Our camera-toy range has no small first-person-view quadcopter that a beginner can fly in a hall or garden. We want one to sell with the handset, goggles and battery packs that we already stock.

1. Volume is 50,000 a year. Factory cost is to be €20 or less, with the pack but without handset and goggles.
2. Ready to fly, it is at most 300 mm wide, 280 mm long, 55 mm high and 100 g.
3. It flies for 7 minutes (0.12 h) of mixed flying with the camera on, at a mean draw of 17 W or less. Full throttle lifts at least 1.5 times its weight.
4. It uses our stock lithium-polymer pack: 3.7 V, 580 mAh, 48 × 24 × 7.5 mm, with a BT2.0 plug rated at 9 A. The user changes packs without tools.
5. It sends a live 640 × 480 picture at 5.8 GHz and 25 mW. Our handset works at 2.4 GHz.
6. A fall from 1 m onto a wooden floor must not break the frame.
7. A bump into a flat wall at 1 m/s, from any side, must not bring a turning blade against the wall.
8. A blocked propeller must not burn out a motor or its wiring.
9. The user can replace a propeller with a small screwdriver.
10. It stands level on a hard floor, and its lights are visible from below.
11. Retailers order their own trim colour; everything else stays the same.

The designer's answer:

## What 100 g and one small cell allow

The pack holds 3.7 V × 0.58 Ah = 2.15 Wh. At 17 W that lasts 7.6 minutes, so there is little to waste. Camera and transmitter take 0.9 W of it.

At the 100 g limit the rotors must hold up 0.98 N. The ideal hover power is W^1.5 / √(2ρA), so it falls as the propellers grow. I assume that a quarter of the electrical power becomes ideal lift power, and that a gear passes 90%.

| Drive | Ideal hover power | From the pack | Verdict |
|---|---|---|---|
| Brushed motors, direct, 55 mm propellers | 6.4 W | about 26 W | over 17 W in hover alone |
| Brushed motors, geared, 107 mm propellers | 3.3 W | about 15 W | chosen |
| Brushless motors, direct, large propellers | 3.3 W | about 13 W | each needs a three-phase controller; loses on the €20 |

Each brushed motor needs only one transistor, and the gears are small mouldings.

## Motors that lie in the arms

An upright motor with spur gears would tolerate end float better. But its 20 mm can would hang out of a 10 mm thick frame, beside the shaft and in the propeller's wash, and would need its own housing. A 7 mm can lying in the arm needs only a low ridge over it. The price is a bevel pair, whose mesh depends on the gear's height.

I draw the craft on its back, because it is assembled from the belly side. Heights below run from the propeller hub tips toward the belly.

The pair has 9 and 37 teeth of module 0.4, a ratio of 4.11.

- **Torque:** the motor gives 0.8 mN m at 1.2 A and 1.4 mN m at 2 A. Times 4.11 × 0.9, the rotor gets 2.96 and 5.18 mN m; I use 2.9 and 5.1.
- **Need:** hover is estimated at 2.1 mN m and 5,300 rpm. If that holds for 75 g, 100 g needs 2.8 mN m.
- **Full throttle:** 1.5 A through 0.84 ohm loses 1.26 V. The remaining 2.44 V of 3.7 turns a 45,000 rpm motor at 29,700 rpm, or 7,200 at the rotor. Torque is then 2.1 × (7,200/5,300)² = 3.9 mN m, which is above the continuous rating. Full throttle is for bursts; the board doesn't limit their length yet, and the winding's heating must set that limit.
- **Tooth force:** 5.1 mN m at a mean radius of 6.45 mm is 0.8 N.

The gear lies on the propeller's side of the pinion. Lift and tooth force then push it the same way, and a collar on the shaft runs on a bronze thrust washer. The washer's seat and the motor's cradle are one moulding, so the 0.15 mm of end float cannot open the mesh. Two bronze bushes, 26.9 mm apart between centres, carry the 2 mm shaft.

The motor's reaction of 1.4 mN m is 0.4 N at the can's surface. Cradle ribs and crush ribs, 0.09 mm tighter than the can, are to hold it without glue or screws; the grip left after warm polypropylene creeps is still to be calculated.

## Two thin shells instead of a frame with arms

Separate arms would add joints where a fall loads them most. Two shells, joined at height 34, make body and arms one closed section and hide every motor lead. Twenty 1.4 × 5 mm screws join them, three at each pod, with 4.3 mm of each screw in its boss, point included.

Polypropylene is about 14% lighter than ABS (0.90 against 1.05 g/cm³) and bends before it cracks. Walls are 0.72 mm, thin for a part this wide, so each shell is gated at the nose and both rear pods.

## A pack that comes out by hand

A pack under the belly would need longer feet and would take the landings. The propeller shafts already hold the blades clear of the frame, so the pack uses the space between frame and canopy. It slides in from the tail, with 0.75 mm of room to swell. A 2 mm barb on a springy tongue keeps it there, and a hinged door closes the bay. The door's hooks are slanted at 45°, so a pull opens it.

A flat bridge over the pack takes turns with stirrups under it. A straight core through the deck can therefore form the bay.

## Blades, walls and floor

Each guard is a bow on two spokes, with one screw and two keys against turning. Its outer edge lies 60.2 mm from the rotor axis; the blade tip lies at 53.5 mm. A full ring adds mass at the far end of every arm, and its inner side would run into the canopy and the battery door.

Four hollow fins are the feet. Two flats drive each propeller, and one cross screw keeps it on.

## Pieces, materials and processes

| Piece | Material | Process | What it asks of the shape |
|---|---|---|---|
| Top and belly shells | PP | injection moulding | parting at the joint, drafted ribs |
| Door, button, guards | PP | injection moulding | thin fingers and tongue; channel section |
| Propellers, two hands | PP | injection moulding | blunt 0.7 mm edges that fill |
| Canopy, pod caps | ABS | injection moulding | open dishes; trim colour changes here only |
| Bevel gear | acetal | injection moulding | three gates round the hub, to fill evenly |
| Pinion | PA6 | injection moulding | gate in the small end |
| Rotor shaft | stainless steel 304 | cold heading, then flats and drilling | collar formed from the wire |
| Flight board | FR4, four layers | etching and reflow | parts on one side |

Motors, bushes, washers, screws, lamps, camera, transmitter, aerials and connectors are bought.

## Current, leads and aerials

Four motors at 2 A plus 0.3 A for the rest make 8.3 A, inside the plug's 9 A. A held motor would draw 3.7 / 0.84 = 4.4 A, more than its 3 A connector allows. The board reads each motor's current, holds the mean to 2 A and cuts the drives after 0.3 s of stall.

Motor and lamp leads run inside the arms. Motors, lamps and video use different connector families, so a motor plug cannot go into a lamp socket. The video aerial is clipped outside on the belly; the 2.4 GHz wire stands on the board.

## Assembly and repair

1. Press four bushes and the washers into the top shell, and four bushes into the belly; fit camera and canopy.
2. Screw in the board; fit transmitter and lamps, and plug in their leads.
3. Drop in the shafts with their gears, then press in the motors with their pinions and plug them in.
4. Stake the button and clip the video aerial to the belly. Lay in the door, plug in the aerial, close the belly and drive its screws.
5. Add caps, guards and propellers. The pack goes in last.

A propeller comes off with one screw. A guard has one screw too, but its propeller must come off first. The canopy's four screws are reached through holes in the belly, one only with the video aerial unclipped. A motor needs the twenty frame screws out.

## Check against the brief

| Need | Verdict |
|---|---|
| 1. €20 | not costed: parts, moulds and assembly must be priced at 50,000 a year before release; brushed motors, moulded gears and screwless motor mounts serve it |
| 2. Size | met: 262 × 248 × 46 mm over guards, blades and fins, within 300 × 280 × 55 |
| 2. Mass | met on paper: 75 g design mass; piece estimates reach 84 g, so first mouldings must be weighed |
| 3. 7 minutes at 17 W | not shown: 7.6 minutes by calculation, using the whole charge, and age and cut-off can take the spare 8%. Hover at 75 g is estimated at 10 W; the mean of mixed flying must be worked out, then tested |
| 3. Lift 1.5 | (7,200/5,300)² = 1.85 at 75 g, 1.65 if it weighs 84 g; above 92 g it would fall short of 1.5. At 84 g, 0.2 V lost in pack, leads and switches brings it down to 1.5, so that loss needs a sum; to be tested |
| 4. Pack | pack and plug fit, and no tool is needed; the pull on the door is to be tested |
| 5. Picture and control | met: 640 × 480 camera, 25 mW at 5.8 GHz, control at 2.4 GHz; range to be tested |
| 6. 1 m fall | to be tested; the 0.72 mm walls are the risk, and their stress at the arm roots must be calculated first |
| 7. Wall | square to every side the guards lead by 4.7 mm or more when level, and by 1.9 mm at the tilt limit of 8°, but bending can use that up: to be tested |
| 8. Blocked propeller | current limit and cut-off provided; to be tested |
| 9. Propeller | met: one screw |
| 10. Floor and lights | met on a flat floor: all four fins end at height 46, and four lamps shine through the belly |
| 11. Trim colour | met: canopy and caps only |

Nose-on, the blades reach 119.5 mm ahead of the body's centre. Front guards turned 19° forward of their arms would reach only 114 mm; turned 43°, they reach 124.2 mm, as far as the rear guards reach behind.

The blade tips turn about 20 mm above the guards, so a tilt of about 13° toward the wall uses up the lead of 4.7 mm. The board therefore holds the tilt in flight to 8°. That leaves 4.7 × cos 8° − 20 × sin 8° = 1.9 mm for bending, and the wall test must show whether it is enough. Stopping 84 g from 1 m/s within 1.9 mm takes 22 N on average, so the guards' bending must be known before release. The price is a forward pull of only 14% of the weight, which is little against wind.

The fins stand only 0.7 mm beyond the shaft ends, so carpet will touch shafts and aerial. So will grass: for the garden the fins must be taller, and the height limit leaves 9 mm.

design.py (build123d, millimetres) builds the pieces and their assembly, and ends with product, the parts list, where each made piece names the folder of its shop programs. Its other words: bodies: what moves as one, the first standing still; joins: how the copies of a body hold; joints: a tree, each at 0 in the pose drawn; after: joints that move first; holds_by: the pair that keeps a setting, or hand, or load; stops: copies that meet at the end of a range; couples: gears, screws, belts and cables; followers: pushed along until they touch; cables: drawn only; order: each copy with the way it comes from, and how far; show: about six seconds of the product at work; set: formed after fitting; limbs: a latch, tab or flap that bends as part of its piece; yearly: how many are made in a year; spec: the ratings, loads, sizes and flows of such a product; drives: what moves each axis; balances: it walks, flies, swims or balances. Part 1 of 2:

FILE: design.py
"""Small geared FPV quadcopter, lying on its back on the propeller hubs: the belly is up, the nose is +y, the lift points to -z."""
import functools
import math

from build123d import *


# ---- Mouldings
WALL, TRIM_WALL = 0.72, 0.92                # the least that fills: PP frame, ABS canopy
CAP_WALL = 1.2
DRAFT = 1.0
RIB_DRAFT = 0.6

# ---- Rotor axes and heights
FRONT_X, REAR_X, ROTOR_Y = 72, 70, 66
SWEEP = 43                                  # rear arms, aft of square
GUARD_TURN = 43                             # front guards, forward of their arms
SEAM, BELLY, DECK = 34, 39, 29              # joint of the shells, and their flat outer faces
BEVEL_W, BEVEL_H, SEAM_BREAK = 1.8, 2, 0.2
# name: x, y, heading of the arm, of the guard, of the blades, spin about +z
ROTORS = {"front left": (FRONT_X, ROTOR_Y, 0, GUARD_TURN, -70, 1),
          "front right": (-FRONT_X, ROTOR_Y, 180, 180 - GUARD_TURN, -45, -1),
          "rear left": (REAR_X, -ROTOR_Y, -SWEEP, -SWEEP, 3, -1),
          "rear right": (-REAR_X, -ROTOR_Y, 180 + SWEEP, 180 + SWEEP, -4, 1)}
ARMS = [Location((x, y, 0), (0, 0, arm)) for x, y, arm, *_ in ROTORS.values()]
GUARDS = [Location((x, y, 0), (0, 0, guard)) for x, y, _, guard, *_ in ROTORS.values()]

# ---- Frame in plan. In an arm, u runs outward from the rotor axis and v across.
POD = [(-22, 8.7), (6.3, 11.1), (15.5, 1.0)]                  # neck, shoulder, tip
NOSE_Y, TAIL_Y = 78.5, -49.3
NOSE = [(8.4, NOSE_Y), (18, ROTOR_Y + POD[0][1])]
WAIST = [(27.7, ROTOR_Y - POD[0][1]), (23.3, 47.2), (24.3, -3.4)]
TAIL = [(19.7, -35.4), (15.6, TAIL_Y)]

# ---- Screws: 1.4 x 5 thread-forming, 1.2 x 4 at the propellers
SCREW_D, SCREW_L, PROP_SCREW_D, PROP_SCREW_L = 1.4, 5, 1.2, 4
PILOT_D, CLEAR_D, COUNTERBORE_D, BOSS_D, CUP_D = 1.1, 1.7, 3.7, 2.9, 5.1
SCREW_SEAT = 37.7
BOSS_TOP = SCREW_SEAT - WALL
PILOT_DEPTH = 5
BODY_SCREWS = [(14.6, 72.5, 65), (19.8, 14.6, 0), (33.5, -20.7, 41), (11.6, -43.3, -16)]   # x, y, heading of the nearest wall
POD_SCREWS = [(11.6, 0, 0), (-9, 7, 95), (-9, -7, -95)]
CANOPY_SCREWS = [(17.3, 49.2), (19.4, -18.2)]
ACCESS_D, CANOPY_POST_D = 4.6, 3.4
GUARD_SCREW_R, GUARD_KEY = 5.3, (1.3, 8.2)  # its screw, and the keys on the tube that stop it turning

# ---- Drive: coreless motor, bevel pair, shaft in two bushes
# The gear lies on the propeller's side of the pinion. Lift and tooth force both press it and the shaft's collar on the thrust washer,
# whose seat is one moulding with the motor's cradle: the end float never opens the mesh.
MOTOR_D, MOTOR_L, MOTOR_Z, MOTOR_FACE = 7, 20, 37.5, -13
MOTOR_SHAFT_D, MOTOR_SHAFT_L = 1, 6
KNURL_D, KNURL_L = 1.08, 3.5
MOTOR_SEAT_D = MOTOR_D - 0.09               # the cradles and the belly's crush ribs squeeze the can, so that it holds its torque
MODULE, PINION_TEETH, GEAR_TEETH, FACE_WIDTH = 0.4, 9, 37, 1.9
PRESSURE_ANGLE, TOOTH_SHIFT, ADDENDUM = 20, 0.35, 0.85
BACKLASH, DEDENDUM = 0.18, 1.5              # both leave room for the end float; the gear's stouter teeth give most of the backlash
RATIO = GEAR_TEETH / PINION_TEETH
PINION_HUB_D, PINION_BACK = 2.7, -12
GEAR_R, GEAR_BACK, GEAR_WEB, GEAR_HUB_D = 7.5, 34.2, 0.9, 3.8
SHAFT_D, SHAFT_FOOT, SHAFT_TOP, SHAFT_BREAK = 2, 6, 45.3, 0.3
COLLAR_D, COLLAR_T = 3.6, 0.7               # the gear is pressed down to it
FLATS, FLATS_L = 1.5, 3.5                   # two flats drive the propeller and line it up with the cross hole
CROSS_HOLE_D, CROSS_HOLE_Z = 1.25, SHAFT_FOOT + 1.5     # at the tip, deep in the hub, where the shaft is hardly bent
BUSH_D, BUSH_L, END_FLOAT = 4, 2, 0.15      # ISO 2795 bush 2 x 4 x 2
BUSH_SEAT_D, BUSH_LIP_D = BUSH_D - 0.09, 2.7    # its seat, and the hole in the shoulder that it stops on
WASHER_BORE, WASHER_D, WASHER_T = 2.2, 5.5, 0.8     # it also holds the shaft upright while the belly goes on
WASHER_Z = GEAR_BACK - COLLAR_T - WASHER_T
CAP_D, CAP_TOP, NUB_D, NUB_TOP = 17.5, 42, 6.5, 45.2
TUBE_D, TUBE_END = 5.9, 14.5
LOWER_BUSH, UPPER_BUSH = TUBE_END + 0.9, NUB_TOP - 0.9 - BUSH_L
GEAR_TOP = UPPER_BUSH - END_FLOAT

# ---- Arm details
RIDGE_HALF, RIDGE = 4.25, [(-8, 41.8), (-34, 41.8), (-54.5, 40.7)]     # u, crest
WINDOW_U, WINDOW_L, WINDOW_W = -20.5, 8, 12.2
FRONT_FIN_U, REAR_FIN_U, FIN_TOP = -31.3, -37, 46
FIN_ROOT, FIN_TIP = (13.4, 4.1), (7.6, 1.7)
LAMP_U, LAMP_Z, LAMP_HOLE_D = -45.5, 35.2, 3.5
LAMP_D, LAMP_FLANGE, LAMP_LEG_V = 3, (3.8, 1), 1.25     # 3 mm LED
HOLDER_D, CLIP_SLOT = 5.4, 1.35             # the lamp's holder, and the slot beside it that grips the motor's leads
CRADLES_U, CRADLE_T, HORN_TOP = (-15.5, -28), 1.2, 38.1

# ---- Belly details
POCKET_HALF, POCKET_Y, POCKET_TOP = 12.5, (20, 50.5), 41.5
VENT_Y, VENT_PITCH, VENT_W, VENT_LENGTHS = 25.8, 3, 1.2, (8.6, 8, 7.3, 6.7, 4.9)
DOME_Y, DOME_D, DOME_TOP, DOME_HOLE_D, DOME_HOLE_R = -2.7, 17.6, 43.5, 2, 4.3
BUTTON, BUTTON_D, BUTTON_ROOT, BUTTON_NECK, SLIT = (-5.1, 13.2), 11, 5.2, 7, 0.6
BUTTON_ARM = BUTTON_ROOT - BUTTON[0]
BUTTON_PEGS = [(BUTTON_ARM + 2.4, 1.9), (BUTTON_ARM + 2.4, -1.9)]
PEG_D, PEG_HEAD, BUTTON_FOOT, STEM_D, STEM_GAP = 1.5, (2.7, 0.7), 1.2, 1.8, 0.3
AERIAL_X, AERIAL_Z, AERIAL_D, AERIAL_ENTRY_Y, CLIP_Y, CLIP_TOP = -16.1, 42.6, 4.6, 67.5, (25, 34.5), 45
CLIP_LIP = AERIAL_Z + 1.45
AERIAL_HOLE = (2.5, 3.2)                    # passes the U.FL plug
DIMPLE_D, DIMPLE, CAP_DIMPLE_U = 0.9, (25.4, -23.6), -7.2

# ---- Battery bay and door
BAY_HALF, BAY_FLOOR, BAY_FRONT, BAY_END = 12.6, 16.5, 9, -49.2
BAY_STRAPS = [(-26, -20.5), (0, BAY_FRONT)]                             # stirrups; a flat bridge lies over the pack between them
SHELF_Y, RAIL_X, RAIL_Z, RUNNER_X = -38, 12.4, 21.5, 9.5                # shelves over the pack's rear end, and its guides
BATTERY, PULL_TAB = (24, 48, 7.5), (8, 9.4, 6.2, 0.2)                   # the tab: width, reach, folded end, thickness
SWELL, BARB, BARB_RAMP = 0.75, 2, 37        # room over the pack, and the square barb behind it
LEAD_IN, LEAD_IN_ANGLE = 1, 30
HINGE_Y, HINGE_PIN_D, NOTCH_HALF, NOTCH_Y = -46, 2, 7.3, -40.7
DOOR_Y, DOOR_HALF, DOOR_FOOT, DOOR_LINE, DOOR_SHOULDER, KNUCKLE_Y = -50.3, 16.2, 16, 22, 28.5, -42.6
DOOR_SWING = 183
CATCH_Y, CATCH_X, LATCH_Z = -39.5, 14.8, (17.5, DOOR_LINE)
HOOK_X, HOOK_ANGLE = 13.8, 45               # 0.85 of overlap after draft; a light pull at the door's foot opens it

# ---- Electrics
BOARD_HALF, BOARD_Y, BOARD_Z, BOARD_T, BOARD_CORNER = 17.5, (-16, 22), 31.5, 0.8, 2
BOARD_HOLES = [(15.2, 3), (-15.2, 3)]
BOARD_RESTS = [(15.6, 18), (-15.6, 18), (15.6, -11.5), (-15.6, -11.5)]
SWITCH_H, SWITCH_TRAVEL = 2.5, 0.25
BOARD_TOP = BOARD_Z + BOARD_T
# Each circuit has a connector of its own kind: width, depth, height of the socket, and pitch
MOTOR_SOCKET = (4.2, 4.5, 1.55, 1.2)        # Molex Pico-EZmate 78171-0002, plugged from above
LAMP_SOCKET = (4.25, 5.5, 3.5, 1.25)        # Molex PicoBlade 53048-0210
VIDEO_SOCKET, CAMERA_SOCKET = (4, 4.25, 2.9, 1), (5, 4.25, 2.9, 1)      # JST SH, 2 and 3 ways
PLUG_IN, PLUG_OUT, PLUG_PRESS = 3, 1.2, 0.04
MOTOR_SOCKET_X, LAMP_SOCKET_X = 12, 6
BATTERY_PADS, AERIAL_PAD = [(1.7, -12.5), (-1.7, -12.5)], (15.8, -2.2)
BED = BAY_FLOOR + WALL
BATTERY_END, CEILING = BAY_FRONT - 0.2 - BATTERY[1], BED + BATTERY[2] + SWELL
BT2, BT2_TONGUE, BT2_GRIP = (6.2, 7, 3.4), 4, 4         # BT2.0 battery connector: its socket, and the plug's tongue and grip
CONNECTOR_X, CONNECTOR_Y = 1.5, -45.9       # mated, it lies across the tail behind the door; its looped leads let it come right out
POWER_LEAD_D, GRIP_W, GRIP_Y, GRIP_Z = 1.2, 2.2, (-19.6, -16.6), 27.85  # two ribs pinch the board's pair of leads
VTX, VTX_Y, VTX_Z, VTX_T = (16, 18, 3), 39, 36.4, 0.8
UFL, UFL_D, UFL_H = (0, 6.2), 1.8, 1.25     # U.FL socket on the transmitter
CAMERA, CAMERA_Y, LENS_D, LENS_L = (11, 5, 11), 65.5, 8, 7.5
CAMERA_Z = DECK - CAMERA[2] / 2

# ---- Canopy: facets of the right half, each through three points
CANOPY_CROWN = 6.5
CANOPY_NOSE = 77.5
CANOPY_FACETS = [((23, -24, 16), (20.6, 52, 16), (23.2, -24, 22)),                       # flank
                 ((23, -24, 16), (15.8, -57, 16), (23.2, -24, 22)),                      # flank of the tail
                 ((15.8, -56.5, 16), (10.8, -58, 16), (16, -56.7, 22)),                  # end of a prong
                 ((0, -57.8, 16), (5, -57.8, 16), (0, -58, 22)),                         # tips
                 ((20.6, 52, 16), (9, CANOPY_NOSE, 16), (20.8, 52, 22)),                 # cheek
                 ((0, CANOPY_NOSE - 0.3, 16), (5, CANOPY_NOSE - 0.3, 16), (0, CANOPY_NOSE, DECK)),   # nose
                 ((23, -24, 14.5), (20.6, 52, 15.5), (8, -10, CANOPY_CROWN)),            # shoulder
                 ((23, -24, 14.5), (15.8, -57, 13.6), (8, -18, CANOPY_CROWN)),           # shoulder of the tail
                 ((20.6, 52, 15.5), (9, CANOPY_NOSE, 18), (6, 36, CANOPY_CROWN + 1)),    # brow
                 ((0, -15, CANOPY_CROWN), (5, -15, CANOPY_CROWN), (0, -59, 10.4)),       # back
                 ((0, 25, CANOPY_CROWN), (5, 25, CANOPY_CROWN), (0, CANOPY_NOSE, 16))]   # forehead
CANOPY_RIM = [(-57.4, 11.6), (-55.5, 14.2), (-24, 16), (52, 17), (68, DECK - 0.2), (NOSE_Y, DECK - 0.2)]    # y, z
CANOPY_VENTS = [(14, y) for y in (-6, 5, 16, 27, 38)]       # slanted gills in the shoulders
PRONG_RIB_X, TAIL_WALL, TAIL_FROM = 13.3, 1.9, -33          # the wall is doubled between the ribs of the prongs
CANOPY_NOTCH = [(3.5, -40.5), (6.3, -42.5), (9, -58)]

# ---- Pod cap, guard, propeller
POD_CAP, POD_CAP_Z, POD_CAP_FLARE = [(10, 0), (4.1, 7.2), (-5, 6.8), (-8.8, 0)], 23.3, 0.7
POD_CAP_TAIL, POD_CAP_TAIL_W = (-9.3, -10), 5.6      # the lobe opposite the guard's bow, short enough to stay on the front pods' flat deck: its end at the crown and at the rim
GUARD_R, GUARD_W, GUARD_H, GUARD_CORNER, GROOVE_W, GROOVE_DEPTH = 58.5, 3.4, 2.2, 5.5, 1.7, 1.3
SPOKE_V, SPOKE_ANGLE, GUARD_HUB_R, GUARD_HUB_BACK = 7.3, 30.5, 10.6, -4.4
HUB_D, HUB_TOP, BLADE_PLANE = 6, TUBE_END - 0.6, 7
# radius, leading edge (forward, height), trailing edge (forward, height), thickness
BLADE = [(1.5, 1.6, 4.9, -1.2, 9.5, 1.1), (6, 2.6, 4.4, -1.3, 9.7, 1.1), (11, 4.4, 4.1, -1.5, 9.6, 1.0), (17, 6.9, 4.0, -2.9, 9.1, 0.9),
         (23, 8.1, 4.0, -4.2, 8.9, 0.85), (29, 8.7, 4.0, -5.6, 8.5, 0.85), (35, 8.7, 3.9, -6.2, 7.9, 0.8), (41, 8.1, 3.5, -6.4, 7.0, 0.8),
         (47, 7.0, 2.8, -6.1, 6.1, 0.8), (51, 5.9, 2.3, -5.4, 5.2, 0.8), (53.3, 4.3, 2.2, -4.4, 4.5, 0.8)]
BLADE_EDGE, CAMBER = 0.7, 0.05              # blunt edges
HUB_FLAT_D = 1.4                            # where the sprue breaks off
PROP_SCREW_SEAT = 2.25
HUB_PLAY, HUB_PRESS = 0.04, 0.02            # the hub slides on by hand and pinches only the flats; the cross screw holds it


# ---------------------------------------------------------------- shapes that several pieces use
def slope(degrees):
    return math.tan(math.radians(degrees))


def mirrored(half):
    """A whole outline from its +x half."""
    return [*half, *((-x, y) for x, y in reversed(half))]


def both_sides(points):
    return [(side * x, y) for x, y, *_ in points for side in (1, -1)]


def in_arm(arm, u, v, z=0.0):
    return tuple((arm * Pos(u, v, z)).position)


def lead_side(x, y):
    """The side, in v, on which the motor's leads pass the lamp in the arm of the rotor at x, y."""
    return -math.copysign(1, x * y)


def inset(points, by):
    """The outline moved inward by that much, with sharp corners."""
    turn = math.copysign(1, sum(a[0] * b[1] - a[1] * b[0] for a, b in zip(points, points[1:] + points[:1])))
    moved = []
    for before, here, after in zip(points[-1:] + points[:-1], points, points[1:] + points[:1]):
        a, b = (Vector(p[1] - q[1], q[0] - p[0]).normalized() * turn for p, q in ((before, here), (here, after)))
        moved.append(tuple(Vector(*here) + (a + b) * (by / (1 + a.dot(b))))[:2])
    return moved


def stacked(levels):
    """A loft with flat facets through parallel outlines at their heights: [(z, points), ...]."""
    rings = [[(x, y, z) for x, y in points] for z, points in levels]
    facets = [(a[k - 1], a[k], b[k], b[k - 1]) for a, b in zip(rings, rings[1:]) for k in range(len(a))]
    return Solid(Shell([Face(Wire.make_polygon(corners)) for corners in (rings[0], *facets, rings[-1])]))


def rib(x0, x1, y0, y1, root, tip, draft=RIB_DRAFT):
    """A block that narrows by its draft from the height root to the height tip."""
    corners = [(x0, y0), (x1, y0), (x1, y1), (x0, y1)]
    return stacked([(root, corners), (tip, inset(corners, abs(tip - root) * slope(draft)))])


def turned(*profile):
    """A body of revolution about z from (diameter, z) steps."""
    with BuildPart() as body:
        with BuildSketch(Plane.XZ):
            with BuildLine():
                Polyline((0, profile[0][1]), *((d / 2, z) for d, z in profile), (0, profile[-1][1]), close=True)
            make_face()
        revolve(axis=Axis.Z)
    return body.part


def post(d, tip, root, draft=RIB_DRAFT):
    """A round post or core pin, d across at its tip and thicker toward its root."""
    return turned((d, tip), (d + 2 * abs(root - tip) * slope(draft), root))


def pilot(mouth, floor):
    """The hole for a thread-forming screw, with its lead-in."""
    way = math.copysign(1, floor - mouth)
    return turned((SCREW_D + 0.2, mouth), (PILOT_D + 0.04, mouth + 0.3 * way), (PILOT_D - 0.05, floor))


def along_motor(d, u0, u1):
    with BuildPart() as body:
        with BuildSketch(Plane.YZ.offset(u0)):
            with Locations((0, MOTOR_Z)):
                Circle(d / 2)
        extrude(amount=u1 - u0)
    return body.part


# ---------------------------------------------------------------- frame
def frame_outline():
    pod = [*POD, *((u, -v) for u, v in reversed(POD))]
    front, rear = ([in_arm(ARMS[k], u, v)[:2] for u, v in pod] for k in (0, 2))
    return mirrored([*NOSE, *front, *WAIST, *rear, *TAIL])


def frame_half(face, depth=0.0):
    """The half of the frame from the seam to that flat face, or the room that lies depth under its skin."""
    way, outline = math.copysign(1, face - SEAM), frame_outline()
    lean = math.degrees(math.atan(BEVEL_W / BEVEL_H))
    knee = face - way * (BEVEL_H + depth * slope(lean / 2))
    rim = [(SEAM - way * bool(depth), depth)] if depth or way > 0 else [(SEAM, SEAM_BREAK), (SEAM - SEAM_BREAK, 0)]
    levels = [*rim, (knee, depth + abs(knee - rim[-1][0]) * slope(DRAFT)), (face - way * depth, BEVEL_W + depth * slope(45 - lean / 2))]
    return stacked([(z, inset(outline, by)) for z, by in levels])


def frame_screws():
    """The place of each screw that joins the shells, its x toward the nearest wall."""
    body = [Location((side * x, y, 0), (0, 0, a if side > 0 else 180 - a)) for x, y, a in BODY_SCREWS for side in (1, -1)]
    return body + [arm * Location((u, v, 0), (0, 0, a)) for arm in ARMS for u, v, a in POD_SCREWS]


FRAME_SCREWS = frame_screws()
FINS = [arm * Location((FRONT_FIN_U, 0, 0), (0, 0, 90)) for arm in ARMS[:2]] + [arm * Pos(REAR_FIN_U, 0) for arm in ARMS[2:]]


def ridge(stations, half, foot):
    """The round back over a motor and its leads."""
    with BuildPart() as body:
        for u, crest in stations:
            with BuildSketch(Plane.YZ.offset(u)):
                with BuildLine():
                    ThreePointArc((-half, foot), (0, crest), (half, foot))
                    Polyline((half, foot), (half, foot - 0.3), (-half, foot - 0.3), (-half, foot))
                make_face()
        loft(ruled=True)
    return body.part


def landing_fin():
    with BuildPart() as fin:
        for z, (length, thickness) in ((BELLY - 0.3, FIN_ROOT), (FIN_TOP, FIN_TIP)):
            with BuildSketch(Plane.XY.offset(z)):
                RectangleRounded(length, thickness, 0.6)
        loft(ruled=True)
        with BuildSketch(Plane.XZ):
            with Locations((0, FIN_TOP - 10)):
                RectangleRounded(FIN_TIP[0] + 2.6, 20, 3.2)
            with Locations((0, FIN_TOP - 10)):
                Rectangle(FIN_ROOT[0] + 2, 14)
        extrude(amount=FIN_ROOT[1], both=True, mode=Mode.INTERSECT)
    return fin.part


def belly_room(depth):
    """What lies that deep under the skin of the belly shell: at WALL, its hollow."""
    extra = WALL - depth
    with BuildPart() as room:
        add(frame_half(BELLY, depth))
        low = BELLY - WALL - 0.2
        with Locations(*ARMS):
            add(turned((CAP_D - 2 * depth, low), (CAP_D - 2 * depth - 0.1, CAP_TOP - depth)))
            add(along_motor(MOTOR_D + 2 * extra, MOTOR_FACE - MOTOR_L - 0.2 - extra, -CAP_D / 2 + 2.5))
            add(ridge([(MOTOR_FACE - MOTOR_L, RIDGE[1][1] - depth - 0.2), (RIDGE[2][0] + depth, RIDGE[2][1] - depth)], 3.2 + extra, low + extra))
        with Locations((0, DOME_Y)):
            add(turned((DOME_D - 2 * depth, low), (DOME_D - 1.2 - 2 * depth, DOME_TOP - depth)))
        add(rib(-POCKET_HALF + depth, POCKET_HALF - depth, POCKET_Y[0] + depth, POCKET_Y[1] - depth, low, POCKET_TOP - depth, 3))
    return room.part


def fin_core(grow=0.0):
    """The hollow in a landing fin."""
    return stacked([(z, inset(mirrored([(a, -b), (a, b)]), -grow)) for z, a, b in ((BELLY - WALL - 0.1, 5.2, 1.2), (FIN_TOP - 2.8 + grow, 3.7, 0.5))])


def clip_gap():
    """The room between the jaws of the aerial's clip, over a window for the core."""
    r = AERIAL_D / 2
    jaw = [(r + 0.06, BELLY - WALL - 0.1), (r + 0.02, AERIAL_Z + 0.3), (r - 0.32, CLIP_LIP - 0.1), (r - 0.32, CLIP_LIP + 0.1), (r + 0.4, CLIP_TOP + 0.1)]
    with BuildPart() as gap:
        with BuildSketch(Plane.XZ.offset(0.1 - CLIP_Y[0])):
            with BuildLine():
                Polyline(*((AERIAL_X + x, z) for x, z in mirrored(jaw)), close=True)
            make_face()
        extrude(amount=CLIP_Y[1] - CLIP_Y[0] + 0.2, dir=(0, 1, 0))
    return gap.part


def hinge_cheeks(root, tip):
    """The two walls beside the door's knuckle, which hold its pins."""
    return [rib(*sorted((side * (NOTCH_HALF - 1), side * (NOTCH_HALF + 1.9))), TAIL_Y + 0.4, NOTCH_Y - 0.5, root, tip) for side in (1, -1)]


def hinge_seats():
    with BuildPart() as seats:
        with BuildSketch(Plane.YZ):
            with Locations((HINGE_Y, SEAM)):
                Circle(HINGE_PIN_D / 2 + 0.1)
        extrude(amount=NOTCH_HALF + 2, both=True)
    return seats.part


@functools.cache
def make_belly_shell(staked=True):
    skin, room, fin = frame_half(BELLY), belly_room(WALL), landing_fin()
    with BuildPart() as inner:                                  # all that hangs inside
        with Locations(*FRAME_SCREWS):
            add(post(CUP_D, BOSS_TOP - 0.5, BELLY))
        with Locations(*both_sides(CANOPY_SCREWS)):
            add(post(ACCESS_D + 1.6, BOSS_TOP, BELLY))
        with Locations(*(arm * Pos(LAMP_U, 0) for arm in ARMS)):
            add(post(LAMP_HOLE_D + 1.3, LAMP_Z + 1.2, CAP_TOP))    # collars that shut the lamps in over their holders
        add(hinge_cheeks(BELLY, SEAM))
        add(rib(-BODY_SCREWS[3][0], BODY_SCREWS[3][0], NOTCH_Y - 1, NOTCH_Y + 1.4, BELLY, BELLY - 1.6))    # the open door stops on this bar
        add(belly_room(WALL / 2), mode=Mode.INTERSECT)
    with BuildPart() as shell:
        add(skin)
        # Ridges, gear caps and landing fins
        with Locations(*ARMS):
            add(ridge(RIDGE, RIDGE_HALF, BELLY))
            add(turned((CAP_D + 0.1, BELLY - 0.3), (CAP_D, CAP_TOP - 0.3), (CAP_D - 0.6, CAP_TOP), (NUB_D + 0.5, CAP_TOP), (NUB_D, CAP_TOP + 0.3),
                       (NUB_D - 0.1, NUB_TOP - 0.8), (NUB_D - 0.6, NUB_TOP - 0.25), (NUB_D - 1.6, NUB_TOP)))
            with Locations((LAMP_U, RIDGE_HALF), (LAMP_U, -RIDGE_HALF)):
                add(turned((2.3, BELLY - 0.3), (2.2, BELLY + 0.5), (1.4, BELLY + 0.9)))
        with Locations(*FINS):
            add(fin)
        # Dome over the barometer, clip of the aerial; the transmitter's vented cover is moulded in one with the shell
        add(rib(-POCKET_HALF, POCKET_HALF, *POCKET_Y, BELLY - 0.3, POCKET_TOP, 3))
        with Locations((0, DOME_Y)):
            add(turned((DOME_D + 1, BELLY - 0.3), (DOME_D + 1, BELLY), (DOME_D - 0.2, BELLY + 0.6), (DOME_D - 1.1, DOME_TOP - 0.3), (DOME_D - 1.7, DOME_TOP)))
        add(rib(AERIAL_X - AERIAL_D / 2 - 1.2, AERIAL_X + AERIAL_D / 2 + 1.2, *CLIP_Y, BELLY - 0.3, CLIP_TOP))
        for y in (CLIP_Y[0] - 4, CLIP_Y[1] + 4):
            add(rib(AERIAL_X - 1.2, AERIAL_X + 1.2, y - 0.4, y + 0.4, BELLY - 0.3, AERIAL_Z - AERIAL_D / 2))
        # Hollow
        add(room, mode=Mode.SUBTRACT)
        with Locations(*FINS):
            add(fin_core(), mode=Mode.SUBTRACT)
        add(inner.part)
        for x in (-5.5, 5.5):
            add(rib(x - 0.4, x + 0.4, VTX_Y - 4, VTX_Y + 2, POCKET_TOP - 0.5, VTX_Z + VTX[2]))    # holds the transmitter down
        with Locations(*(arm * Pos(u, 0) for arm in ARMS for u in CRADLES_U)):                    # crush ribs press the motors into their cradles
            add(rib(-CRADLE_T / 2, CRADLE_T / 2, -0.4, 0.4, MOTOR_Z + MOTOR_D / 2 + 0.3, MOTOR_Z + MOTOR_SEAT_D / 2))
        add(clip_gap(), mode=Mode.SUBTRACT)
        # Opening for the power button, and the pegs that are heat-staked over its foot
        with BuildSketch(Plane.XY.offset(BELLY - WALL - 0.1)):
            with Locations(BUTTON):
                Circle(BUTTON_D / 2 + SLIT)
                Rectangle(BUTTON_ARM, BUTTON_NECK + 2 * SLIT, align=(Align.MIN, Align.CENTER))
        extrude(amount=WALL + 0.2, mode=Mode.SUBTRACT)
        with Locations(BUTTON), Locations(*BUTTON_PEGS):
            foot, (head_d, head_h) = BELLY - WALL - BUTTON_FOOT, PEG_HEAD
            end = [(head_d, foot - head_h), (head_d, foot)] if staked else [(PEG_D - 0.1, foot - head_h * (head_d / (PEG_D - 0.05)) ** 2)]
            add(turned(*end, (PEG_D, foot), (PEG_D, BELLY - 0.4)))
        # Motor windows and the slots beside each pinion
        with BuildSketch(Plane.XY.offset(BELLY - WALL - 0.3)):
            with Locations(*ARMS):
                with Locations((WINDOW_U, 0)):
                    Rectangle(WINDOW_L, WINDOW_W)
                with Locations((-12, 2.7), (-12, -2.7)):
                    Rectangle(4, 1.3)
                with Locations((-10.1, 2.6), (-10.1, -2.6)):
                    Rectangle(1.8, 3.4)
        extrude(amount=CAP_TOP - BELLY + 2, mode=Mode.SUBTRACT)
        # Vents, and the slits round the cover
        with BuildSketch(Plane.XY.offset(POCKET_TOP - WALL - 0.1)):
            for k, length in enumerate(VENT_LENGTHS):
                with Locations((0, VENT_Y + k * VENT_PITCH)):
                    Rectangle(length, VENT_W)
            edge, near = POCKET_HALF - WALL - 0.2, POCKET_Y[0] + WALL + 0.5
            for side in (1, -1):
                with BuildLine():
                    Polyline(*((side * x, y) for x, y in ((5.3, near), (edge, near), (edge, POCKET_Y[1] - 1.2), (edge - SLIT, POCKET_Y[1] - 1.2),
                                                          (edge - SLIT, near + VENT_W), (5.3, near + VENT_W))), close=True)
                make_face()
        extrude(amount=2, dir=(0, 0, 1), mode=Mode.SUBTRACT)
        with BuildSketch(Plane.XY.offset(DOME_TOP - WALL - 0.1)):
            with Locations((0, DOME_Y)):
                Circle(DOME_HOLE_D / 2)
                with PolarLocations(DOME_HOLE_R, 6, 30):
                    Circle(DOME_HOLE_D / 2)
        extrude(amount=2, mode=Mode.SUBTRACT)
        # Dimples at the roots of the rear arms and in the gear caps
        with Locations(*(Pos(x, y, BELLY) for x, y in both_sides([DIMPLE])), *(arm * Pos(CAP_DIMPLE_U, 0, CAP_TOP) for arm in ARMS)):
            add(turned((DIMPLE_D - 0.3, -0.2), (DIMPLE_D, 0)), mode=Mode.SUBTRACT)
        # Holes: screws, access to the canopy's screws, lamps, bush seats, aerial
        with Locations(*FRAME_SCREWS):
            add(turned((BOSS_D + 0.5, BOSS_TOP - 0.5), (BOSS_D + 0.2, BOSS_TOP), (CLEAR_D, BOSS_TOP), (CLEAR_D, SCREW_SEAT),
                       (COUNTERBORE_D - 0.1, SCREW_SEAT), (COUNTERBORE_D, BELLY + 0.1)), mode=Mode.SUBTRACT)
        with Locations(*both_sides(CANOPY_SCREWS)):
            add(post(ACCESS_D, BELLY + 0.1, SEAM), mode=Mode.SUBTRACT)
        with Locations(*ARMS):
            add(turned((BUSH_D + 1.1, CAP_TOP - WALL), (BUSH_D + 0.9, CAP_TOP), (BUSH_SEAT_D, UPPER_BUSH + 0.2), (BUSH_SEAT_D, UPPER_BUSH + BUSH_L),
                       (BUSH_LIP_D, UPPER_BUSH + BUSH_L), (BUSH_LIP_D, NUB_TOP)), mode=Mode.SUBTRACT)
            with Locations((LAMP_U, 0)):
                add(turned((LAMP_D + 0.9, LAMP_Z + 1.2), (LAMP_D + 0.3, LAMP_Z + 1.6), (LAMP_D + 0.25, BELLY), (LAMP_HOLE_D, BELLY + 0.2), (LAMP_HOLE_D + 0.1, CAP_TOP)),
                    mode=Mode.SUBTRACT)
        with BuildSketch(Plane.XY.offset(BELLY - WALL - 0.1)):
            with Locations((AERIAL_X, AERIAL_ENTRY_Y)):
                RectangleRounded(*AERIAL_HOLE, 0.6)
        extrude(amount=WALL + 0.2, mode=Mode.SUBTRACT)
        # Notch and seats for the door
        add(rib(-NOTCH_HALF - 0.06, NOTCH_HALF + 0.06, TAIL_Y - 2, NOTCH_Y, SEAM - 0.1, BELLY + 0.1), mode=Mode.SUBTRACT)
        add(hinge_seats(), mode=Mode.SUBTRACT)
    return shell.part


def make_power_button():
    """A disc on a spring tongue; its origin lies under the disc's middle, in the belly's inner face."""
    with BuildPart() as button:                                 # moulded apart from the belly and staked in
        add(turned((BUTTON_D, 0), (BUTTON_D - 0.1, WALL + 0.4)))
        with BuildSketch():
            Rectangle(BUTTON_ARM - 0.05, BUTTON_NECK, align=(Align.MIN, Align.CENTER))
        extrude(amount=WALL + 0.1)
        with BuildSketch():                                     # foot under the belly
            with Locations((BUTTON_ARM - 1, 0)):
                Rectangle(5.4, BUTTON_NECK, align=(Align.MIN, Align.CENTER))
            with Locations(*BUTTON_PEGS):
                Circle(PEG_D / 2 + 0.1, mode=Mode.SUBTRACT)
        extrude(amount=-BUTTON_FOOT)
        add(post(STEM_D, BOARD_TOP + SWITCH_H + STEM_GAP - BELLY + WALL, 0.1))      # stem
        with BuildSketch(Plane.XY.offset(WALL + 0.2)):          # sunk power symbol
            Circle(3.4)
            Circle(2.7, mode=Mode.SUBTRACT)
            Rectangle(4, 3, align=(Align.MIN, Align.CENTER), mode=Mode.SUBTRACT)
            with Locations((2.7, 0)):
                Rectangle(2.8, 0.7)
        extrude(amount=1, mode=Mode.SUBTRACT)
    return button.part


def bay_pockets(bed):
    """The room in each stirrup, down to that height."""
    return [rib(-BAY_HALF, BAY_HALF, y0 - 0.3, y1 + 0.3 * (y1 < BAY_FRONT), DECK + WALL + 0.1, bed) for y0, y1 in BAY_STRAPS]


def bay_trough(bed):
    """The room over the bridge and the shelves, down to that height."""
    return rib(-BAY_HALF, BAY_HALF, SHELF_Y, BAY_FRONT, DECK + WALL + 0.1, bed)


def lead_in(y, face, way, depth, half, back=0.0):
    """The wedge that flares the rear edge y of a face of the bay by LEAD_IN, toward way; depth makes it that much thicker."""
    run, start = LEAD_IN / slope(LEAD_IN_ANGLE), face + way * (depth / 2 if depth else -0.2)
    with BuildPart() as wedge:
        with BuildSketch(Plane.YZ):
            with BuildLine():
                Polyline((y - back, start), (y - back, face + way * (depth + LEAD_IN + back * slope(LEAD_IN_ANGLE))), (y + run, face + way * depth), (y + run, start), close=True)
            make_face()
        extrude(amount=half, both=True)
    return wedge.part


def bay_guides():
    """Cheeks of the bay's mouth with the catches of the door, and the rails and runners that lead the pack in."""
    outside, (rear, front) = HOOK_X - 0.13, BAY_STRAPS
    cheek = [(RAIL_X, BAY_END + 1.3), (RAIL_X + 0.7, BAY_END), (outside, BAY_END), (outside, CATCH_Y - 2.6), (CATCH_X, CATCH_Y - 0.6), (CATCH_X, CATCH_Y),
             (outside, CATCH_Y + (CATCH_X - outside) / slope(HOOK_ANGLE)), (outside, SHELF_Y + 0.6), (RAIL_X, SHELF_Y + 0.6)]
    back = BAY_HALF + WALL + 0.08
    rails = [[(RAIL_X, SHELF_Y), (back, SHELF_Y), (back, rear[0] + 0.6), (RAIL_X, rear[0] + 0.6)],
             [(RAIL_X, rear[1] + 2.3), (BAY_HALF + 0.1, rear[1] - 0.6), (back, rear[1] - 0.6), (back, front[0] + 0.6), (RAIL_X, front[0] + 0.6)]]
    with BuildPart() as guides:
        for side in (1, -1):
            add(rib(side * RUNNER_X - 0.5, side * RUNNER_X + 0.5, TAIL_Y + 2.2, SHELF_Y - 0.3, DECK + 0.3, CEILING))
        add(lead_in(TAIL_Y + 2.2, CEILING, 1, 0, RAIL_X, 0.1), mode=Mode.SUBTRACT)
        for side in (1, -1):
            for outline, root, tip in ((cheek, DECK + BEVEL_H + 0.3, LATCH_Z[0]), *((rail, CEILING + 0.3, RAIL_Z) for rail in rails)):
                outline = [(side * x, y) for x, y in outline]
                add(stacked([(root, outline), (tip, inset(outline, (root - tip) * slope(RIB_DRAFT)))]))
            add(rib(*sorted((side * (NOTCH_HALF + 0.4), side * (RAIL_X + 0.7))), TAIL_Y + 2, TAIL_Y + 3, DECK + 0.3, CEILING + LEAD_IN + 0.2))      # lintel
        add(frame_half(DECK, WALL / 2), mode=Mode.SUBTRACT)
    return guides.part


def motor_cradle():
    """Two ribs whose horns grip the can, between a stop at each end of it."""
    root, gap = DECK + WALL - 0.3, MOTOR_SEAT_D / 2
    with BuildPart() as cradle:
        for u in CRADLES_U:
            add(rib(u - CRADLE_T / 2, u + CRADLE_T / 2, -4.45, 4.45, root, HORN_TOP))
        with BuildSketch(Plane.YZ.offset(MOTOR_FACE - MOTOR_L)):
            with Locations((0, MOTOR_Z)):
                Circle(gap)
            with BuildLine():
                Polyline(*mirrored([(gap, MOTOR_Z), (gap, MOTOR_Z + 0.15), (gap + 0.3, HORN_TOP + 0.1)]), close=True)
            make_face()
        extrude(amount=MOTOR_L, dir=(1, 0, 0), mode=Mode.SUBTRACT)
        for u in (MOTOR_FACE + 0.52, MOTOR_FACE - MOTOR_L - 0.52):
            add(rib(u - 0.52, u + 0.52, -1.5, 1.5, root, MOTOR_Z - 2))
    return cradle.part


def lamp_holder():
    """A tube that grips the lamp's flange on a ledge, slit toward the body for its leads."""
    (flange_d, flange_t), floor, slit = LAMP_FLANGE, DECK + WALL, LAMP_LEG_V + 0.33
    top = LAMP_Z + flange_t + 0.1
    with BuildPart() as holder:
        add(post(HOLDER_D, top, floor - 0.1))
        add(turned((flange_d + 0.4, top), (flange_d - 0.08, top - 0.3), (flange_d - 0.08, LAMP_Z), (2 * slit + 0.1, LAMP_Z), (2 * slit - 0.02, floor - 0.1)), mode=Mode.SUBTRACT)
        add(rib(-HOLDER_D, -0.3, -slit, slit, top + 0.1, floor - 0.2), mode=Mode.SUBTRACT)
    return holder.part


@functools.cache
def make_top_shell():
    floor, half = DECK + WALL, BAY_HALF + WALL + 0.2
    with BuildPart() as webs:                                   # tie each boss to the wall
        with Locations(*FRAME_SCREWS):
            add(rib(0, 5, -0.45, 0.45, DECK, SEAM - 0.4))
        with Locations(*(arm * Pos(POD_SCREWS[0][0], 0) for arm in ARMS)):
            add(rib(0, 5, -3, 3, DECK, DECK + BEVEL_H - 0.3))
        with Locations(*(arm * Location((u, v, 0), (0, 0, a)) for arm in ARMS for u, v, a in POD_SCREWS[1:])):
            add(rib(0, 5, -1.5, 1.5, DECK, DECK + BEVEL_H - 0.3))
        add(hinge_cheeks(DECK, SEAM))
        add(frame_half(DECK, WALL / 2), mode=Mode.INTERSECT)
    cradle, holder, guides, (rear, front) = motor_cradle(), lamp_holder(), bay_guides(), BAY_STRAPS
    with BuildPart() as shell:
        add(frame_half(DECK))
        add(frame_half(DECK, WALL), mode=Mode.SUBTRACT)
        add(webs.part)
        with Locations(*FRAME_SCREWS):
            add(post(BOSS_D, BOSS_TOP, floor - 0.1))
        with Locations(*ARMS):
            add(cradle)
            add(post(TUBE_D, TUBE_END, DECK + 0.3))
            add(post(WASHER_D + 1.4, WASHER_Z + WASHER_T - 0.15, floor - 0.1))      # boss of the thrust washer
            with Locations((LAMP_U, 0)):
                add(holder)
        for (x, y, *_), arm in zip(ROTORS.values(), ARMS):      # the motor's leads are pressed in between this post and the holder
            v = [lead_side(x, y) * (HOLDER_D / 2 + CLIP_SLOT + t) for t in (0, 1)]
            add(arm * rib(LAMP_U - 1.2, LAMP_U + 1.2, *sorted(v), floor - 0.3, SEAM + 0.5))
        with Locations(*GUARDS):                                # boss for the screw of guard and cap
            add(rib(2, GUARD_SCREW_R, -0.9, 0.9, DECK + 0.3, POD_CAP_Z + CAP_WALL))
            add(rib(-GUARD_KEY[0] / 2, GUARD_KEY[0] / 2, -GUARD_KEY[1] / 2, GUARD_KEY[1] / 2, DECK + 0.3, POD_CAP_Z - GUARD_H + 0.2))
            with Locations((GUARD_SCREW_R, 0)):
                add(post(BOSS_D, POD_CAP_Z + CAP_WALL, DECK + 0.3))
        # Battery bay: stirrups under the pack take turns with the flat bridge and shelves that carry it in flight
        add(rib(-half, half, SHELF_Y - 0.9, BAY_FRONT + WALL + 0.2, DECK + 0.3, CEILING))
        add([rib(-half, half, y0, y1 + (WALL + 0.2) * (y1 == BAY_FRONT), DECK + 0.3, BAY_FLOOR) for y0, y1 in BAY_STRAPS])
        add(guides)
        with Locations(*BOARD_HOLES):
            add(turned((BOSS_D - 0.1, BOARD_Z - PILOT_DEPTH - WALL), (BOSS_D, DECK + 0.3), (BOSS_D - 0.1, BOARD_Z)))
        add([rib(*sorted((math.copysign(half - 0.5, x), x)), y - 1.2, y + 1.2, DECK + 0.3, BOARD_Z - PILOT_DEPTH - WALL) for x, y in BOARD_HOLES])
        add(bay_trough(CEILING + WALL), mode=Mode.SUBTRACT)
        for y, face, way in ((rear[1] + 0.25, CEILING, 1), (front[0], BED, -1)):
            add(lead_in(y, face, way, WALL, half - 0.3))
            add(lead_in(y, face, way, 0, RAIL_X - 0.1, 0.1), mode=Mode.SUBTRACT)
        add(bay_pockets(BED), mode=Mode.SUBTRACT)
        add([rib(*sorted((side * GRIP_W / 2, side * (GRIP_W / 2 + 1))), *GRIP_Y, CEILING + WALL - 0.1, GRIP_Z + 1.5) for side in (1, -1)])
        add(rib(-NOTCH_HALF - 0.06, NOTCH_HALF + 0.06, TAIL_Y - 2, rear[0], SEAM + 1.1, CEILING - 0.1), mode=Mode.SUBTRACT)
        add(hinge_seats(), mode=Mode.SUBTRACT)
        with BuildSketch(Plane.YZ):                             # tongue with the barb behind the pack; a finger on its end lets the pack go
            with BuildLine():
                barb = BATTERY_END - 0.15
                Polyline((BAY_END + 0.2, BAY_FLOOR), (rear[0] + 1, BAY_FLOOR), (rear[0] + 1, BED), (barb, BED), (barb - 0.03, BED + BARB), (barb - 0.6, BED + BARB),
                         (barb - 0.6 - BARB / slope(BARB_RAMP), BED), (BAY_END + 0.2, BED), close=True)
            make_face()
        extrude(amount=NOTCH_HALF - 1, both=True)
        # Rests of board and transmitter, saddle of the camera
        with Locations(*BOARD_RESTS):
            add(post(1.6, BOARD_Z, floor - 0.1))
        with Locations((0, VTX_Y)):
            with GridLocations(VTX[0] - 0.4, VTX[1] - 0.4, 2, 2):
                add(post(2.8, VTX_Z + 1, floor - 0.1))
            add(rib(-VTX[0] / 2 - 0.1, VTX[0] / 2 + 0.1, -VTX[1] / 2 - 0.1, VTX[1] / 2 + 0.1, VTX_Z + 2, VTX_Z), mode=Mode.SUBTRACT)
        add(rib(-4, 4, CAMERA_Y - 1.05, CAMERA_Y - 0.05, DECK + 0.3, DECK - 2.5))
        add(rib(-5.2, 5.2, CAMERA_Y + CAMERA[1] + 0.05, CAMERA_Y + CAMERA[1] + 1.05, DECK + 0.3, CAMERA_Z + 0.5))
        with BuildSketch(Plane.XZ.offset(-CAMERA_Y - CAMERA[1])):
            with Locations((0, CAMERA_Z)):
                Circle(LENS_D / 2 + 0.05)
        extrude(amount=-2, mode=Mode.SUBTRACT)
        # Openings under the canopy, which save weight and pass the camera's leads
        with BuildSketch(Plane.XY.offset(DECK - 0.1)):
            for y, width, length in ((19.5, 27, 15), (VTX_Y, 29, 13), (56.5, 24, 11)):
                with Locations((0, y)):
                    RectangleRounded(width, length, 2)
            with Locations(*both_sides(CANOPY_SCREWS)):
                Circle(CLEAR_D / 2)
        extrude(amount=WALL + 0.2, mode=Mode.SUBTRACT)
        # Pilot holes and bush seats
        with Locations(*FRAME_SCREWS):
            add(pilot(BOSS_TOP, BOSS_TOP - PILOT_DEPTH), mode=Mode.SUBTRACT)
        with Locations(*BOARD_HOLES):
            add(pilot(BOARD_Z, BOARD_Z - PILOT_DEPTH), mode=Mode.SUBTRACT)
        with Locations(*(guard * Pos(GUARD_SCREW_R, 0) for guard in GUARDS)):
            add(pilot(POD_CAP_Z + CAP_WALL, DECK), mode=Mode.SUBTRACT)
        with Locations(*ARMS):
            add(turned((BUSH_LIP_D, TUBE_END), (BUSH_LIP_D, LOWER_BUSH), (BUSH_SEAT_D, LOWER_BUSH), (BUSH_SEAT_D, LOWER_BUSH + BUSH_L),
                       (BUSH_D + 0.05, LOWER_BUSH + BUSH_L + 0.3), (BUSH_D + 0.38, WASHER_Z), (WASHER_D - 0.08, WASHER_Z), (WASHER_D - 0.08, WASHER_Z + WASHER_T - 0.35),
                       (WASHER_D + 0.3, WASHER_Z + WASHER_T - 0.15)), mode=Mode.SUBTRACT)
    return shell.part


def under_knuckle():
    """The recess in the door's back, through which the core reaches the knuckle."""
    return rib(-NOTCH_HALF - 0.1, NOTCH_HALF + 0.1, DOOR_Y - HINGE_Y + 0.82, 6, DOOR_FOOT - SEAM - 0.1, -1.6)


def make_battery_door():
    """Its origin lies on the hinge."""
    face, knuckle = DOOR_Y - HINGE_Y, NOTCH_HALF - 0.3
    top, shoulder, line, foot = (z - SEAM for z in (BELLY, DOOR_SHOULDER, DOOR_LINE, DOOR_FOOT))
    lean = slope(RIB_DRAFT)
    side = DOOR_HALF - 1.3
    plan = mirrored([(DOOR_HALF - 1, face), (DOOR_HALF, face + 1), (DOOR_HALF, -0.5), (side - 0.1, -0.5), (side - 0.1, face + 1.5), (side - 0.5, face + 1.1)])
    with BuildPart() as door:
        add(stacked([(foot, inset(plan, (line - foot) * lean)), (line - 0.3, plan), (line, inset(plan, 0.2)), (line + 0.3, plan), (shoulder, inset(plan, (shoulder - line) * lean))]))
        add(rib(-knuckle, knuckle, face + 0.06, face + 1.06, shoulder - 0.5, top - 0.5))
        with BuildSketch(Plane.YZ):
            with BuildLine():
                Polyline((face + 0.11, -1.6), (0.8, -1.6), (KNUCKLE_Y - HINGE_Y, top - 2.5), (KNUCKLE_Y - HINGE_Y, top), (face + 0.6, top), (face + 0.18, top - 0.4), close=True)
            make_face()
        extrude(amount=knuckle - 0.05, both=True)
        add(rib(-knuckle + 1.3, knuckle - 1.3, face + 1.0, 6, -2, top - WALL), mode=Mode.SUBTRACT)
        add(under_knuckle(), mode=Mode.SUBTRACT)
        for way in (1, -1):
            gusset = lambda x0, x1, y: [(way * x0, face + 0.6), (way * x1, face + 0.6), (way * x1, y), (way * x0, y)]     # stiffens the neck
            add(stacked([(-1.5, gusset(knuckle - 1.3, knuckle - 0.05, 0.7)), (line - 1, gusset(knuckle - 1.15, knuckle - 0.2, face + 1.6))]))
            with Locations(Location((0, 0, 0), (0, 90 * way, 0))):
                add(turned((HINGE_PIN_D, knuckle - 0.5), (HINGE_PIN_D, knuckle + 1.7), (HINGE_PIN_D - 0.6, knuckle + 2)))
            hook = lambda x: (x, CATCH_Y - HINGE_Y + (CATCH_X - x) / slope(HOOK_ANGLE))     # latch finger
            tip = hook(HOOK_X)[1]
            finger = [(side, -1), (DOOR_HALF - 0.1, -1), (DOOR_HALF - 0.1, tip + 2.4), (side + 0.3, tip + 2.4), (HOOK_X, tip + 0.4), hook(HOOK_X), hook(side)]
            finger = [(way * x, y) for x, y in finger]
            add(stacked([(LATCH_Z[0] - SEAM, inset(finger, 0.05)), (line - 0.3, finger)]))
    return door.part


# ---------------------------------------------------------------- canopy
def canopy_body(depth=0.0):
    """The canopy as a solid, higher than its rim; with depth, the room that lies so far under its skin."""
    middle = Vector(0, 10, 20)
    with BuildPart() as body:
        with Locations((0, 10, CANOPY_CROWN + depth)):
            Box(60, 160, 30, align=(Align.CENTER, Align.CENTER, Align.MIN))
        for corners in CANOPY_FACETS:
            for side in (1, -1) if corners[0][0] else (1,):
                a, b, c = (Vector(side * x, y, z) for x, y, z in corners)
                normal = (b - a).cross(c - a).normalized()
                normal *= math.copysign(1, normal.dot(middle - a))
                split(bisect_by=Plane(a + normal * depth, z_dir=normal), keep=Keep.TOP)
    return body.part


def over_canopy_rim(drop=0.0):
    with BuildPart() as air:
        with BuildSketch(Plane.YZ):
            with BuildLine():
                Polyline((-120, CANOPY_RIM[0][1] - drop), *((y, z - drop) for y, z in CANOPY_RIM[:-1]), (140, CANOPY_RIM[-1][1] - drop), (140, 80), (-120, 80), close=True)
            make_face()
        extrude(amount=80, both=True)
    return air.part


def lens_notch():
    """The opening for the lens."""
    with BuildPart() as notch:
        with BuildSketch(Plane.XZ.offset(3 - CANOPY_NOSE)):
            with BuildLine():
                r = LENS_D / 2 + 0.2
                ThreePointArc((-r, CAMERA_Z), (0, CAMERA_Z - r), (r, CAMERA_Z))
                Polyline((r, CAMERA_Z), (r + 0.4, DECK), (-r - 0.4, DECK), (-r, CAMERA_Z))
            make_face()
        extrude(amount=30, dir=(0, 1, 0))
    return notch.part

@functools.cache
def make_canopy():
    with BuildPart() as inner:
        with Locations(*both_sides(CANOPY_SCREWS)):
            add(post(CANOPY_POST_D, DECK, CANOPY_CROWN))
        for x in (-PRONG_RIB_X, PRONG_RIB_X):                   # stiffen the prongs
            add(rib(x - 0.6, x + 0.6, -51, CANOPY_SCREWS[1][1], CANOPY_CROWN, DOOR_FOOT - 1.4))
        add(rib(-4, 4, CAMERA_Y + 2, CAMERA_Y + 3.3, CANOPY_CROWN, CAMERA_Z - CAMERA[2] / 2))       # under the camera
        add(canopy_body(TRIM_WALL / 2), mode=Mode.INTERSECT)
    with BuildPart() as tail:
        add(rib(-PRONG_RIB_X, PRONG_RIB_X, -70, TAIL_FROM, CANOPY_CROWN, DOOR_FOOT))
        add(canopy_body(TRIM_WALL / 2), mode=Mode.INTERSECT)
        add(canopy_body(TAIL_WALL), mode=Mode.SUBTRACT)
    with BuildPart() as canopy:
        add(canopy_body())
        add(canopy_body(TRIM_WALL), mode=Mode.SUBTRACT)
        add(tail.part)
        add(over_canopy_rim(), mode=Mode.SUBTRACT)
        add(inner.part)
        with BuildSketch():
            with BuildLine():
                Polyline(*mirrored([*CANOPY_NOTCH, (CANOPY_NOTCH[-1][0], -70)]), close=True)
            make_face()
        extrude(amount=DECK, dir=(0, 0, 1), mode=Mode.SUBTRACT)
        with BuildSketch():
            for x, y in both_sides(CANOPY_VENTS):
                with Locations((x, y)):
                    RectangleRounded(10, 5.5, 1, rotation=-math.copysign(25, x))
        extrude(amount=DECK, mode=Mode.SUBTRACT)
        add(lens_notch(), mode=Mode.SUBTRACT)
        with Locations(*both_sides(CANOPY_SCREWS)):
            add(pilot(DECK, DECK - PILOT_DEPTH - 1), mode=Mode.SUBTRACT)
    return canopy.part


# ---------------------------------------------------------------- pod cap and guard
def pod_cap_body(depth=0.0):
    outline = [*POD_CAP, *((u, -v) for u, v in reversed(POD_CAP[1:-1]))]
    height = DECK - POD_CAP_Z
    with BuildPart() as body:
        for z in (depth, height + depth):
            flare = POD_CAP_FLARE * z / height
            with BuildSketch(Plane.XY.offset(z)) as section:
                with BuildLine():
                    Polyline(*inset(outline, depth - flare), close=True)
                make_face()
                fillet(section.vertices(), 2.6 - depth + flare)
        loft(ruled=True)
        for z in (depth, height + depth):
            crown, rim = POD_CAP_TAIL
            grow = POD_CAP_FLARE * z / height - depth
            with BuildSketch(Plane.XY.offset(z)):
                RectangleRounded(-crown + (crown - rim) * z / height - depth, POD_CAP_TAIL_W + 2 * grow, 2 + grow, align=(Align.MAX, Align.CENTER))
        loft(ruled=True)
    return body.part


def make_pod_cap():
    with BuildPart() as cap:
        add(pod_cap_body())
        add(pod_cap_body(CAP_WALL), mode=Mode.SUBTRACT)
        with BuildSketch():
            Circle(TUBE_D / 2 + 0.2)
            Rectangle(GUARD_KEY[0] + 0.2, GUARD_KEY[1] + 0.2)
            with Locations((GUARD_SCREW_R, 0)):
                Circle(CLEAR_D / 2)
        extrude(amount=CAP_WALL, mode=Mode.SUBTRACT)
    return cap.part


def guard_sector(grow):
    """The face inside the centre line of spokes and bow, grown by so much."""
    spoke = slope(SPOKE_ANGLE)
    v = SPOKE_V + grow * math.hypot(1, spoke)
    far = GUARD_R + 10
    with BuildSketch() as sector:
        Circle(GUARD_R + grow)
        with BuildLine():
            Polyline((GUARD_HUB_BACK, v + GUARD_HUB_BACK * spoke), (GUARD_HUB_BACK, -v - GUARD_HUB_BACK * spoke), (far, -v - far * spoke), (far, v + far * spoke), close=True)
        make_face(mode=Mode.INTERSECT)
        fillet([c for c in sector.vertices() if c.X > GUARD_R / 2 and abs(c.Y) > 1], GUARD_CORNER + grow)
    return sector.sketch


def make_guard():
    """Its origin lies on the rotor axis, in the face that meets the cap."""
    outer, inner, groove_out, groove_in = (guard_sector(w / 2) for w in (GUARD_W, -GUARD_W, GROOVE_W, -GROOVE_W))
    with BuildSketch() as opening:
        add(inner)
        Circle(GUARD_HUB_R, mode=Mode.SUBTRACT)
        fillet([c for c in opening.vertices() if c.X < GUARD_HUB_R and abs(c.Y) > 1], 2.5)
    with BuildPart() as guard:
        with BuildSketch():
            add(outer)
            add(opening.sketch, mode=Mode.SUBTRACT)
        extrude(amount=-GUARD_H)
        chamfer(guard.edges().group_by(Axis.Z)[0], 0.4)
        with BuildSketch():                                     # channel, with cross ribs
            add(groove_out)
            add(groove_in, mode=Mode.SUBTRACT)
            Circle(GUARD_HUB_R + 1, mode=Mode.SUBTRACT)
            with PolarLocations(GUARD_R, 3, -15, 45):
                Rectangle(GUARD_W, 0.8, mode=Mode.SUBTRACT)
            for side in (1, -1):
                with Locations(Location((25, side * (SPOKE_V + 25 * slope(SPOKE_ANGLE)), 0), (0, 0, side * SPOKE_ANGLE))):
                    Rectangle(0.8, GUARD_W, mode=Mode.SUBTRACT)
        extrude(amount=-GROOVE_DEPTH, mode=Mode.SUBTRACT)
        with BuildSketch(Plane.XY.offset(-GUARD_H)):            # the hub is cored from the propeller's side
            Circle(GUARD_HUB_R - 1.2)
            Rectangle(2 * GUARD_HUB_R, 11, mode=Mode.INTERSECT)
            Circle(TUBE_D / 2 + 0.8, mode=Mode.SUBTRACT)
            with Locations((GUARD_KEY[0] + 0.7, 0)):
                Rectangle(2 * GUARD_HUB_R, 2 * GUARD_HUB_R, align=(Align.MAX, Align.CENTER), mode=Mode.SUBTRACT)
        extrude(amount=GUARD_H - 1, mode=Mode.SUBTRACT)
        with BuildSketch():
            Circle(TUBE_D / 2 + 0.2)
            Rectangle(GUARD_KEY[0] + 0.1, GUARD_KEY[1] + 0.2)
            with Locations((GUARD_SCREW_R, 0)):
                Circle(CLEAR_D / 2)
        extrude(amount=-GUARD_H, mode=Mode.SUBTRACT)
    return guard.part


# ---------------------------------------------------------------- propellers
def camber_line(row, hand, share=0.0):
    """Five points (forward, height) from the leading to the trailing edge, share of the thickness off the middle."""
    _, y0, z0, y1, z1, thick = row
    chord = Vector(y1 - y0, z1 - z0)
    normal = Vector(chord.Y, -chord.X).normalized()
    points = []
    for t, full in ((0, 0), (0.25, 1), (0.5, 1), (0.75, 0.75), (1, 0)):
        p = Vector(y0, z0) + chord * t - normal * (4 * CAMBER * chord.length * t * (1 - t) * min(row[0] / 17, 1))
        points.append((hand * p.X, p.Y + share * (BLADE_EDGE + full * (thick - BLADE_EDGE)) / normal.Y))
    return points


def propeller(hand):
    """hand 1 lifts when it turns about +z, hand -1 the other way."""
    with BuildPart() as blade:
        for row in BLADE:
            back, front = camber_line(row, hand, -0.5), camber_line(row, hand, 0.5)
            with BuildSketch(Plane.YZ.offset(row[0])):
                with BuildLine():
                    Spline(*back)
                    Line(back[-1], front[-1])
                    Spline(*reversed(front))
                    Line(front[0], back[0])
                make_face()
        loft()
    with BuildPart() as bore:                                   # round at the mouth, then between two flats
        d, flat, step = SHAFT_D + HUB_PLAY, (FLATS - HUB_PRESS) / 2, SHAFT_FOOT + FLATS_L
        add(turned((d + 0.6, HUB_TOP), (d, HUB_TOP - 0.5), (d, SHAFT_FOOT), (1.2, SHAFT_FOOT), (1.1, 2)))
        with BuildSketch(Plane.YZ):
            with BuildLine():
                Polyline(*mirrored([(flat, 0), (flat, step - 0.7), (d / 2 + 0.05, step - 0.1), (HUB_D / 2, step - 0.1), (HUB_D / 2, HUB_TOP + 1)]), close=True)
            make_face()
        extrude(amount=HUB_D, both=True, mode=Mode.INTERSECT)
    with BuildPart() as prop:
        with BuildSketch(Plane.XZ):
            with BuildLine():
                r = HUB_D / 2
                nose = r - 0.05 - HUB_FLAT_D / 2
                RadiusArc((HUB_FLAT_D / 2, 0), (r - 0.05, nose), -nose)
                Polyline((r - 0.05, nose), (r, BLADE_PLANE), (r - 0.08, HUB_TOP), (0, HUB_TOP), (0, 0), (HUB_FLAT_D / 2, 0))
            make_face()
        revolve(axis=Axis.Z)
        with PolarLocations(0, 2):
            add(blade.part)
        add(bore.part, mode=Mode.SUBTRACT)
        with Locations(Location((0, 0, CROSS_HOLE_Z), (-90, 0, 0))):        # cross screw
            add(prop_screw_hole(), mode=Mode.SUBTRACT)
    return prop.part


def prop_screw_hole(reach=HUB_D / 2 + 0.1):
    return turned((2.5, reach), (2.5, PROP_SCREW_SEAT), (1, PROP_SCREW_SEAT), (1, PROP_SCREW_SEAT - PROP_SCREW_L - 0.5))


def make_propeller_cw():
    return propeller(1)


def make_propeller_ccw():
    return propeller(-1)


# ---------------------------------------------------------------- gears and shaft
def tooth_rays(teeth, mate, shift):
    """One straight bevel tooth at its outer end, from root to tip: (radius, distance from the apex along the axis, half angle)."""
    cone, alpha = math.atan2(teeth, mate), math.radians(PRESSURE_ANGLE)
    pitch = MODULE * teeth / 2 / math.cos(cone)
    base, root, tip = pitch * math.cos(alpha), pitch - (DEDENDUM - shift) * MODULE, pitch + (ADDENDUM + shift) * MODULE
    involute = lambda a: math.tan(a) - a
    half = (MODULE * (math.pi / 2 + 2 * shift * math.tan(alpha)) - BACKLASH * teeth / (teeth + mate)) / (2 * pitch) + involute(alpha)
    start = max(base, root + 0.1 * MODULE)
    return [(r * math.cos(cone), MODULE * mate / 2 - (r - pitch) * math.sin(cone), (half - involute(math.acos(min(base / r, 1)))) / math.cos(cone))
            for r in (root, start, (start + tip) / 2, tip)]
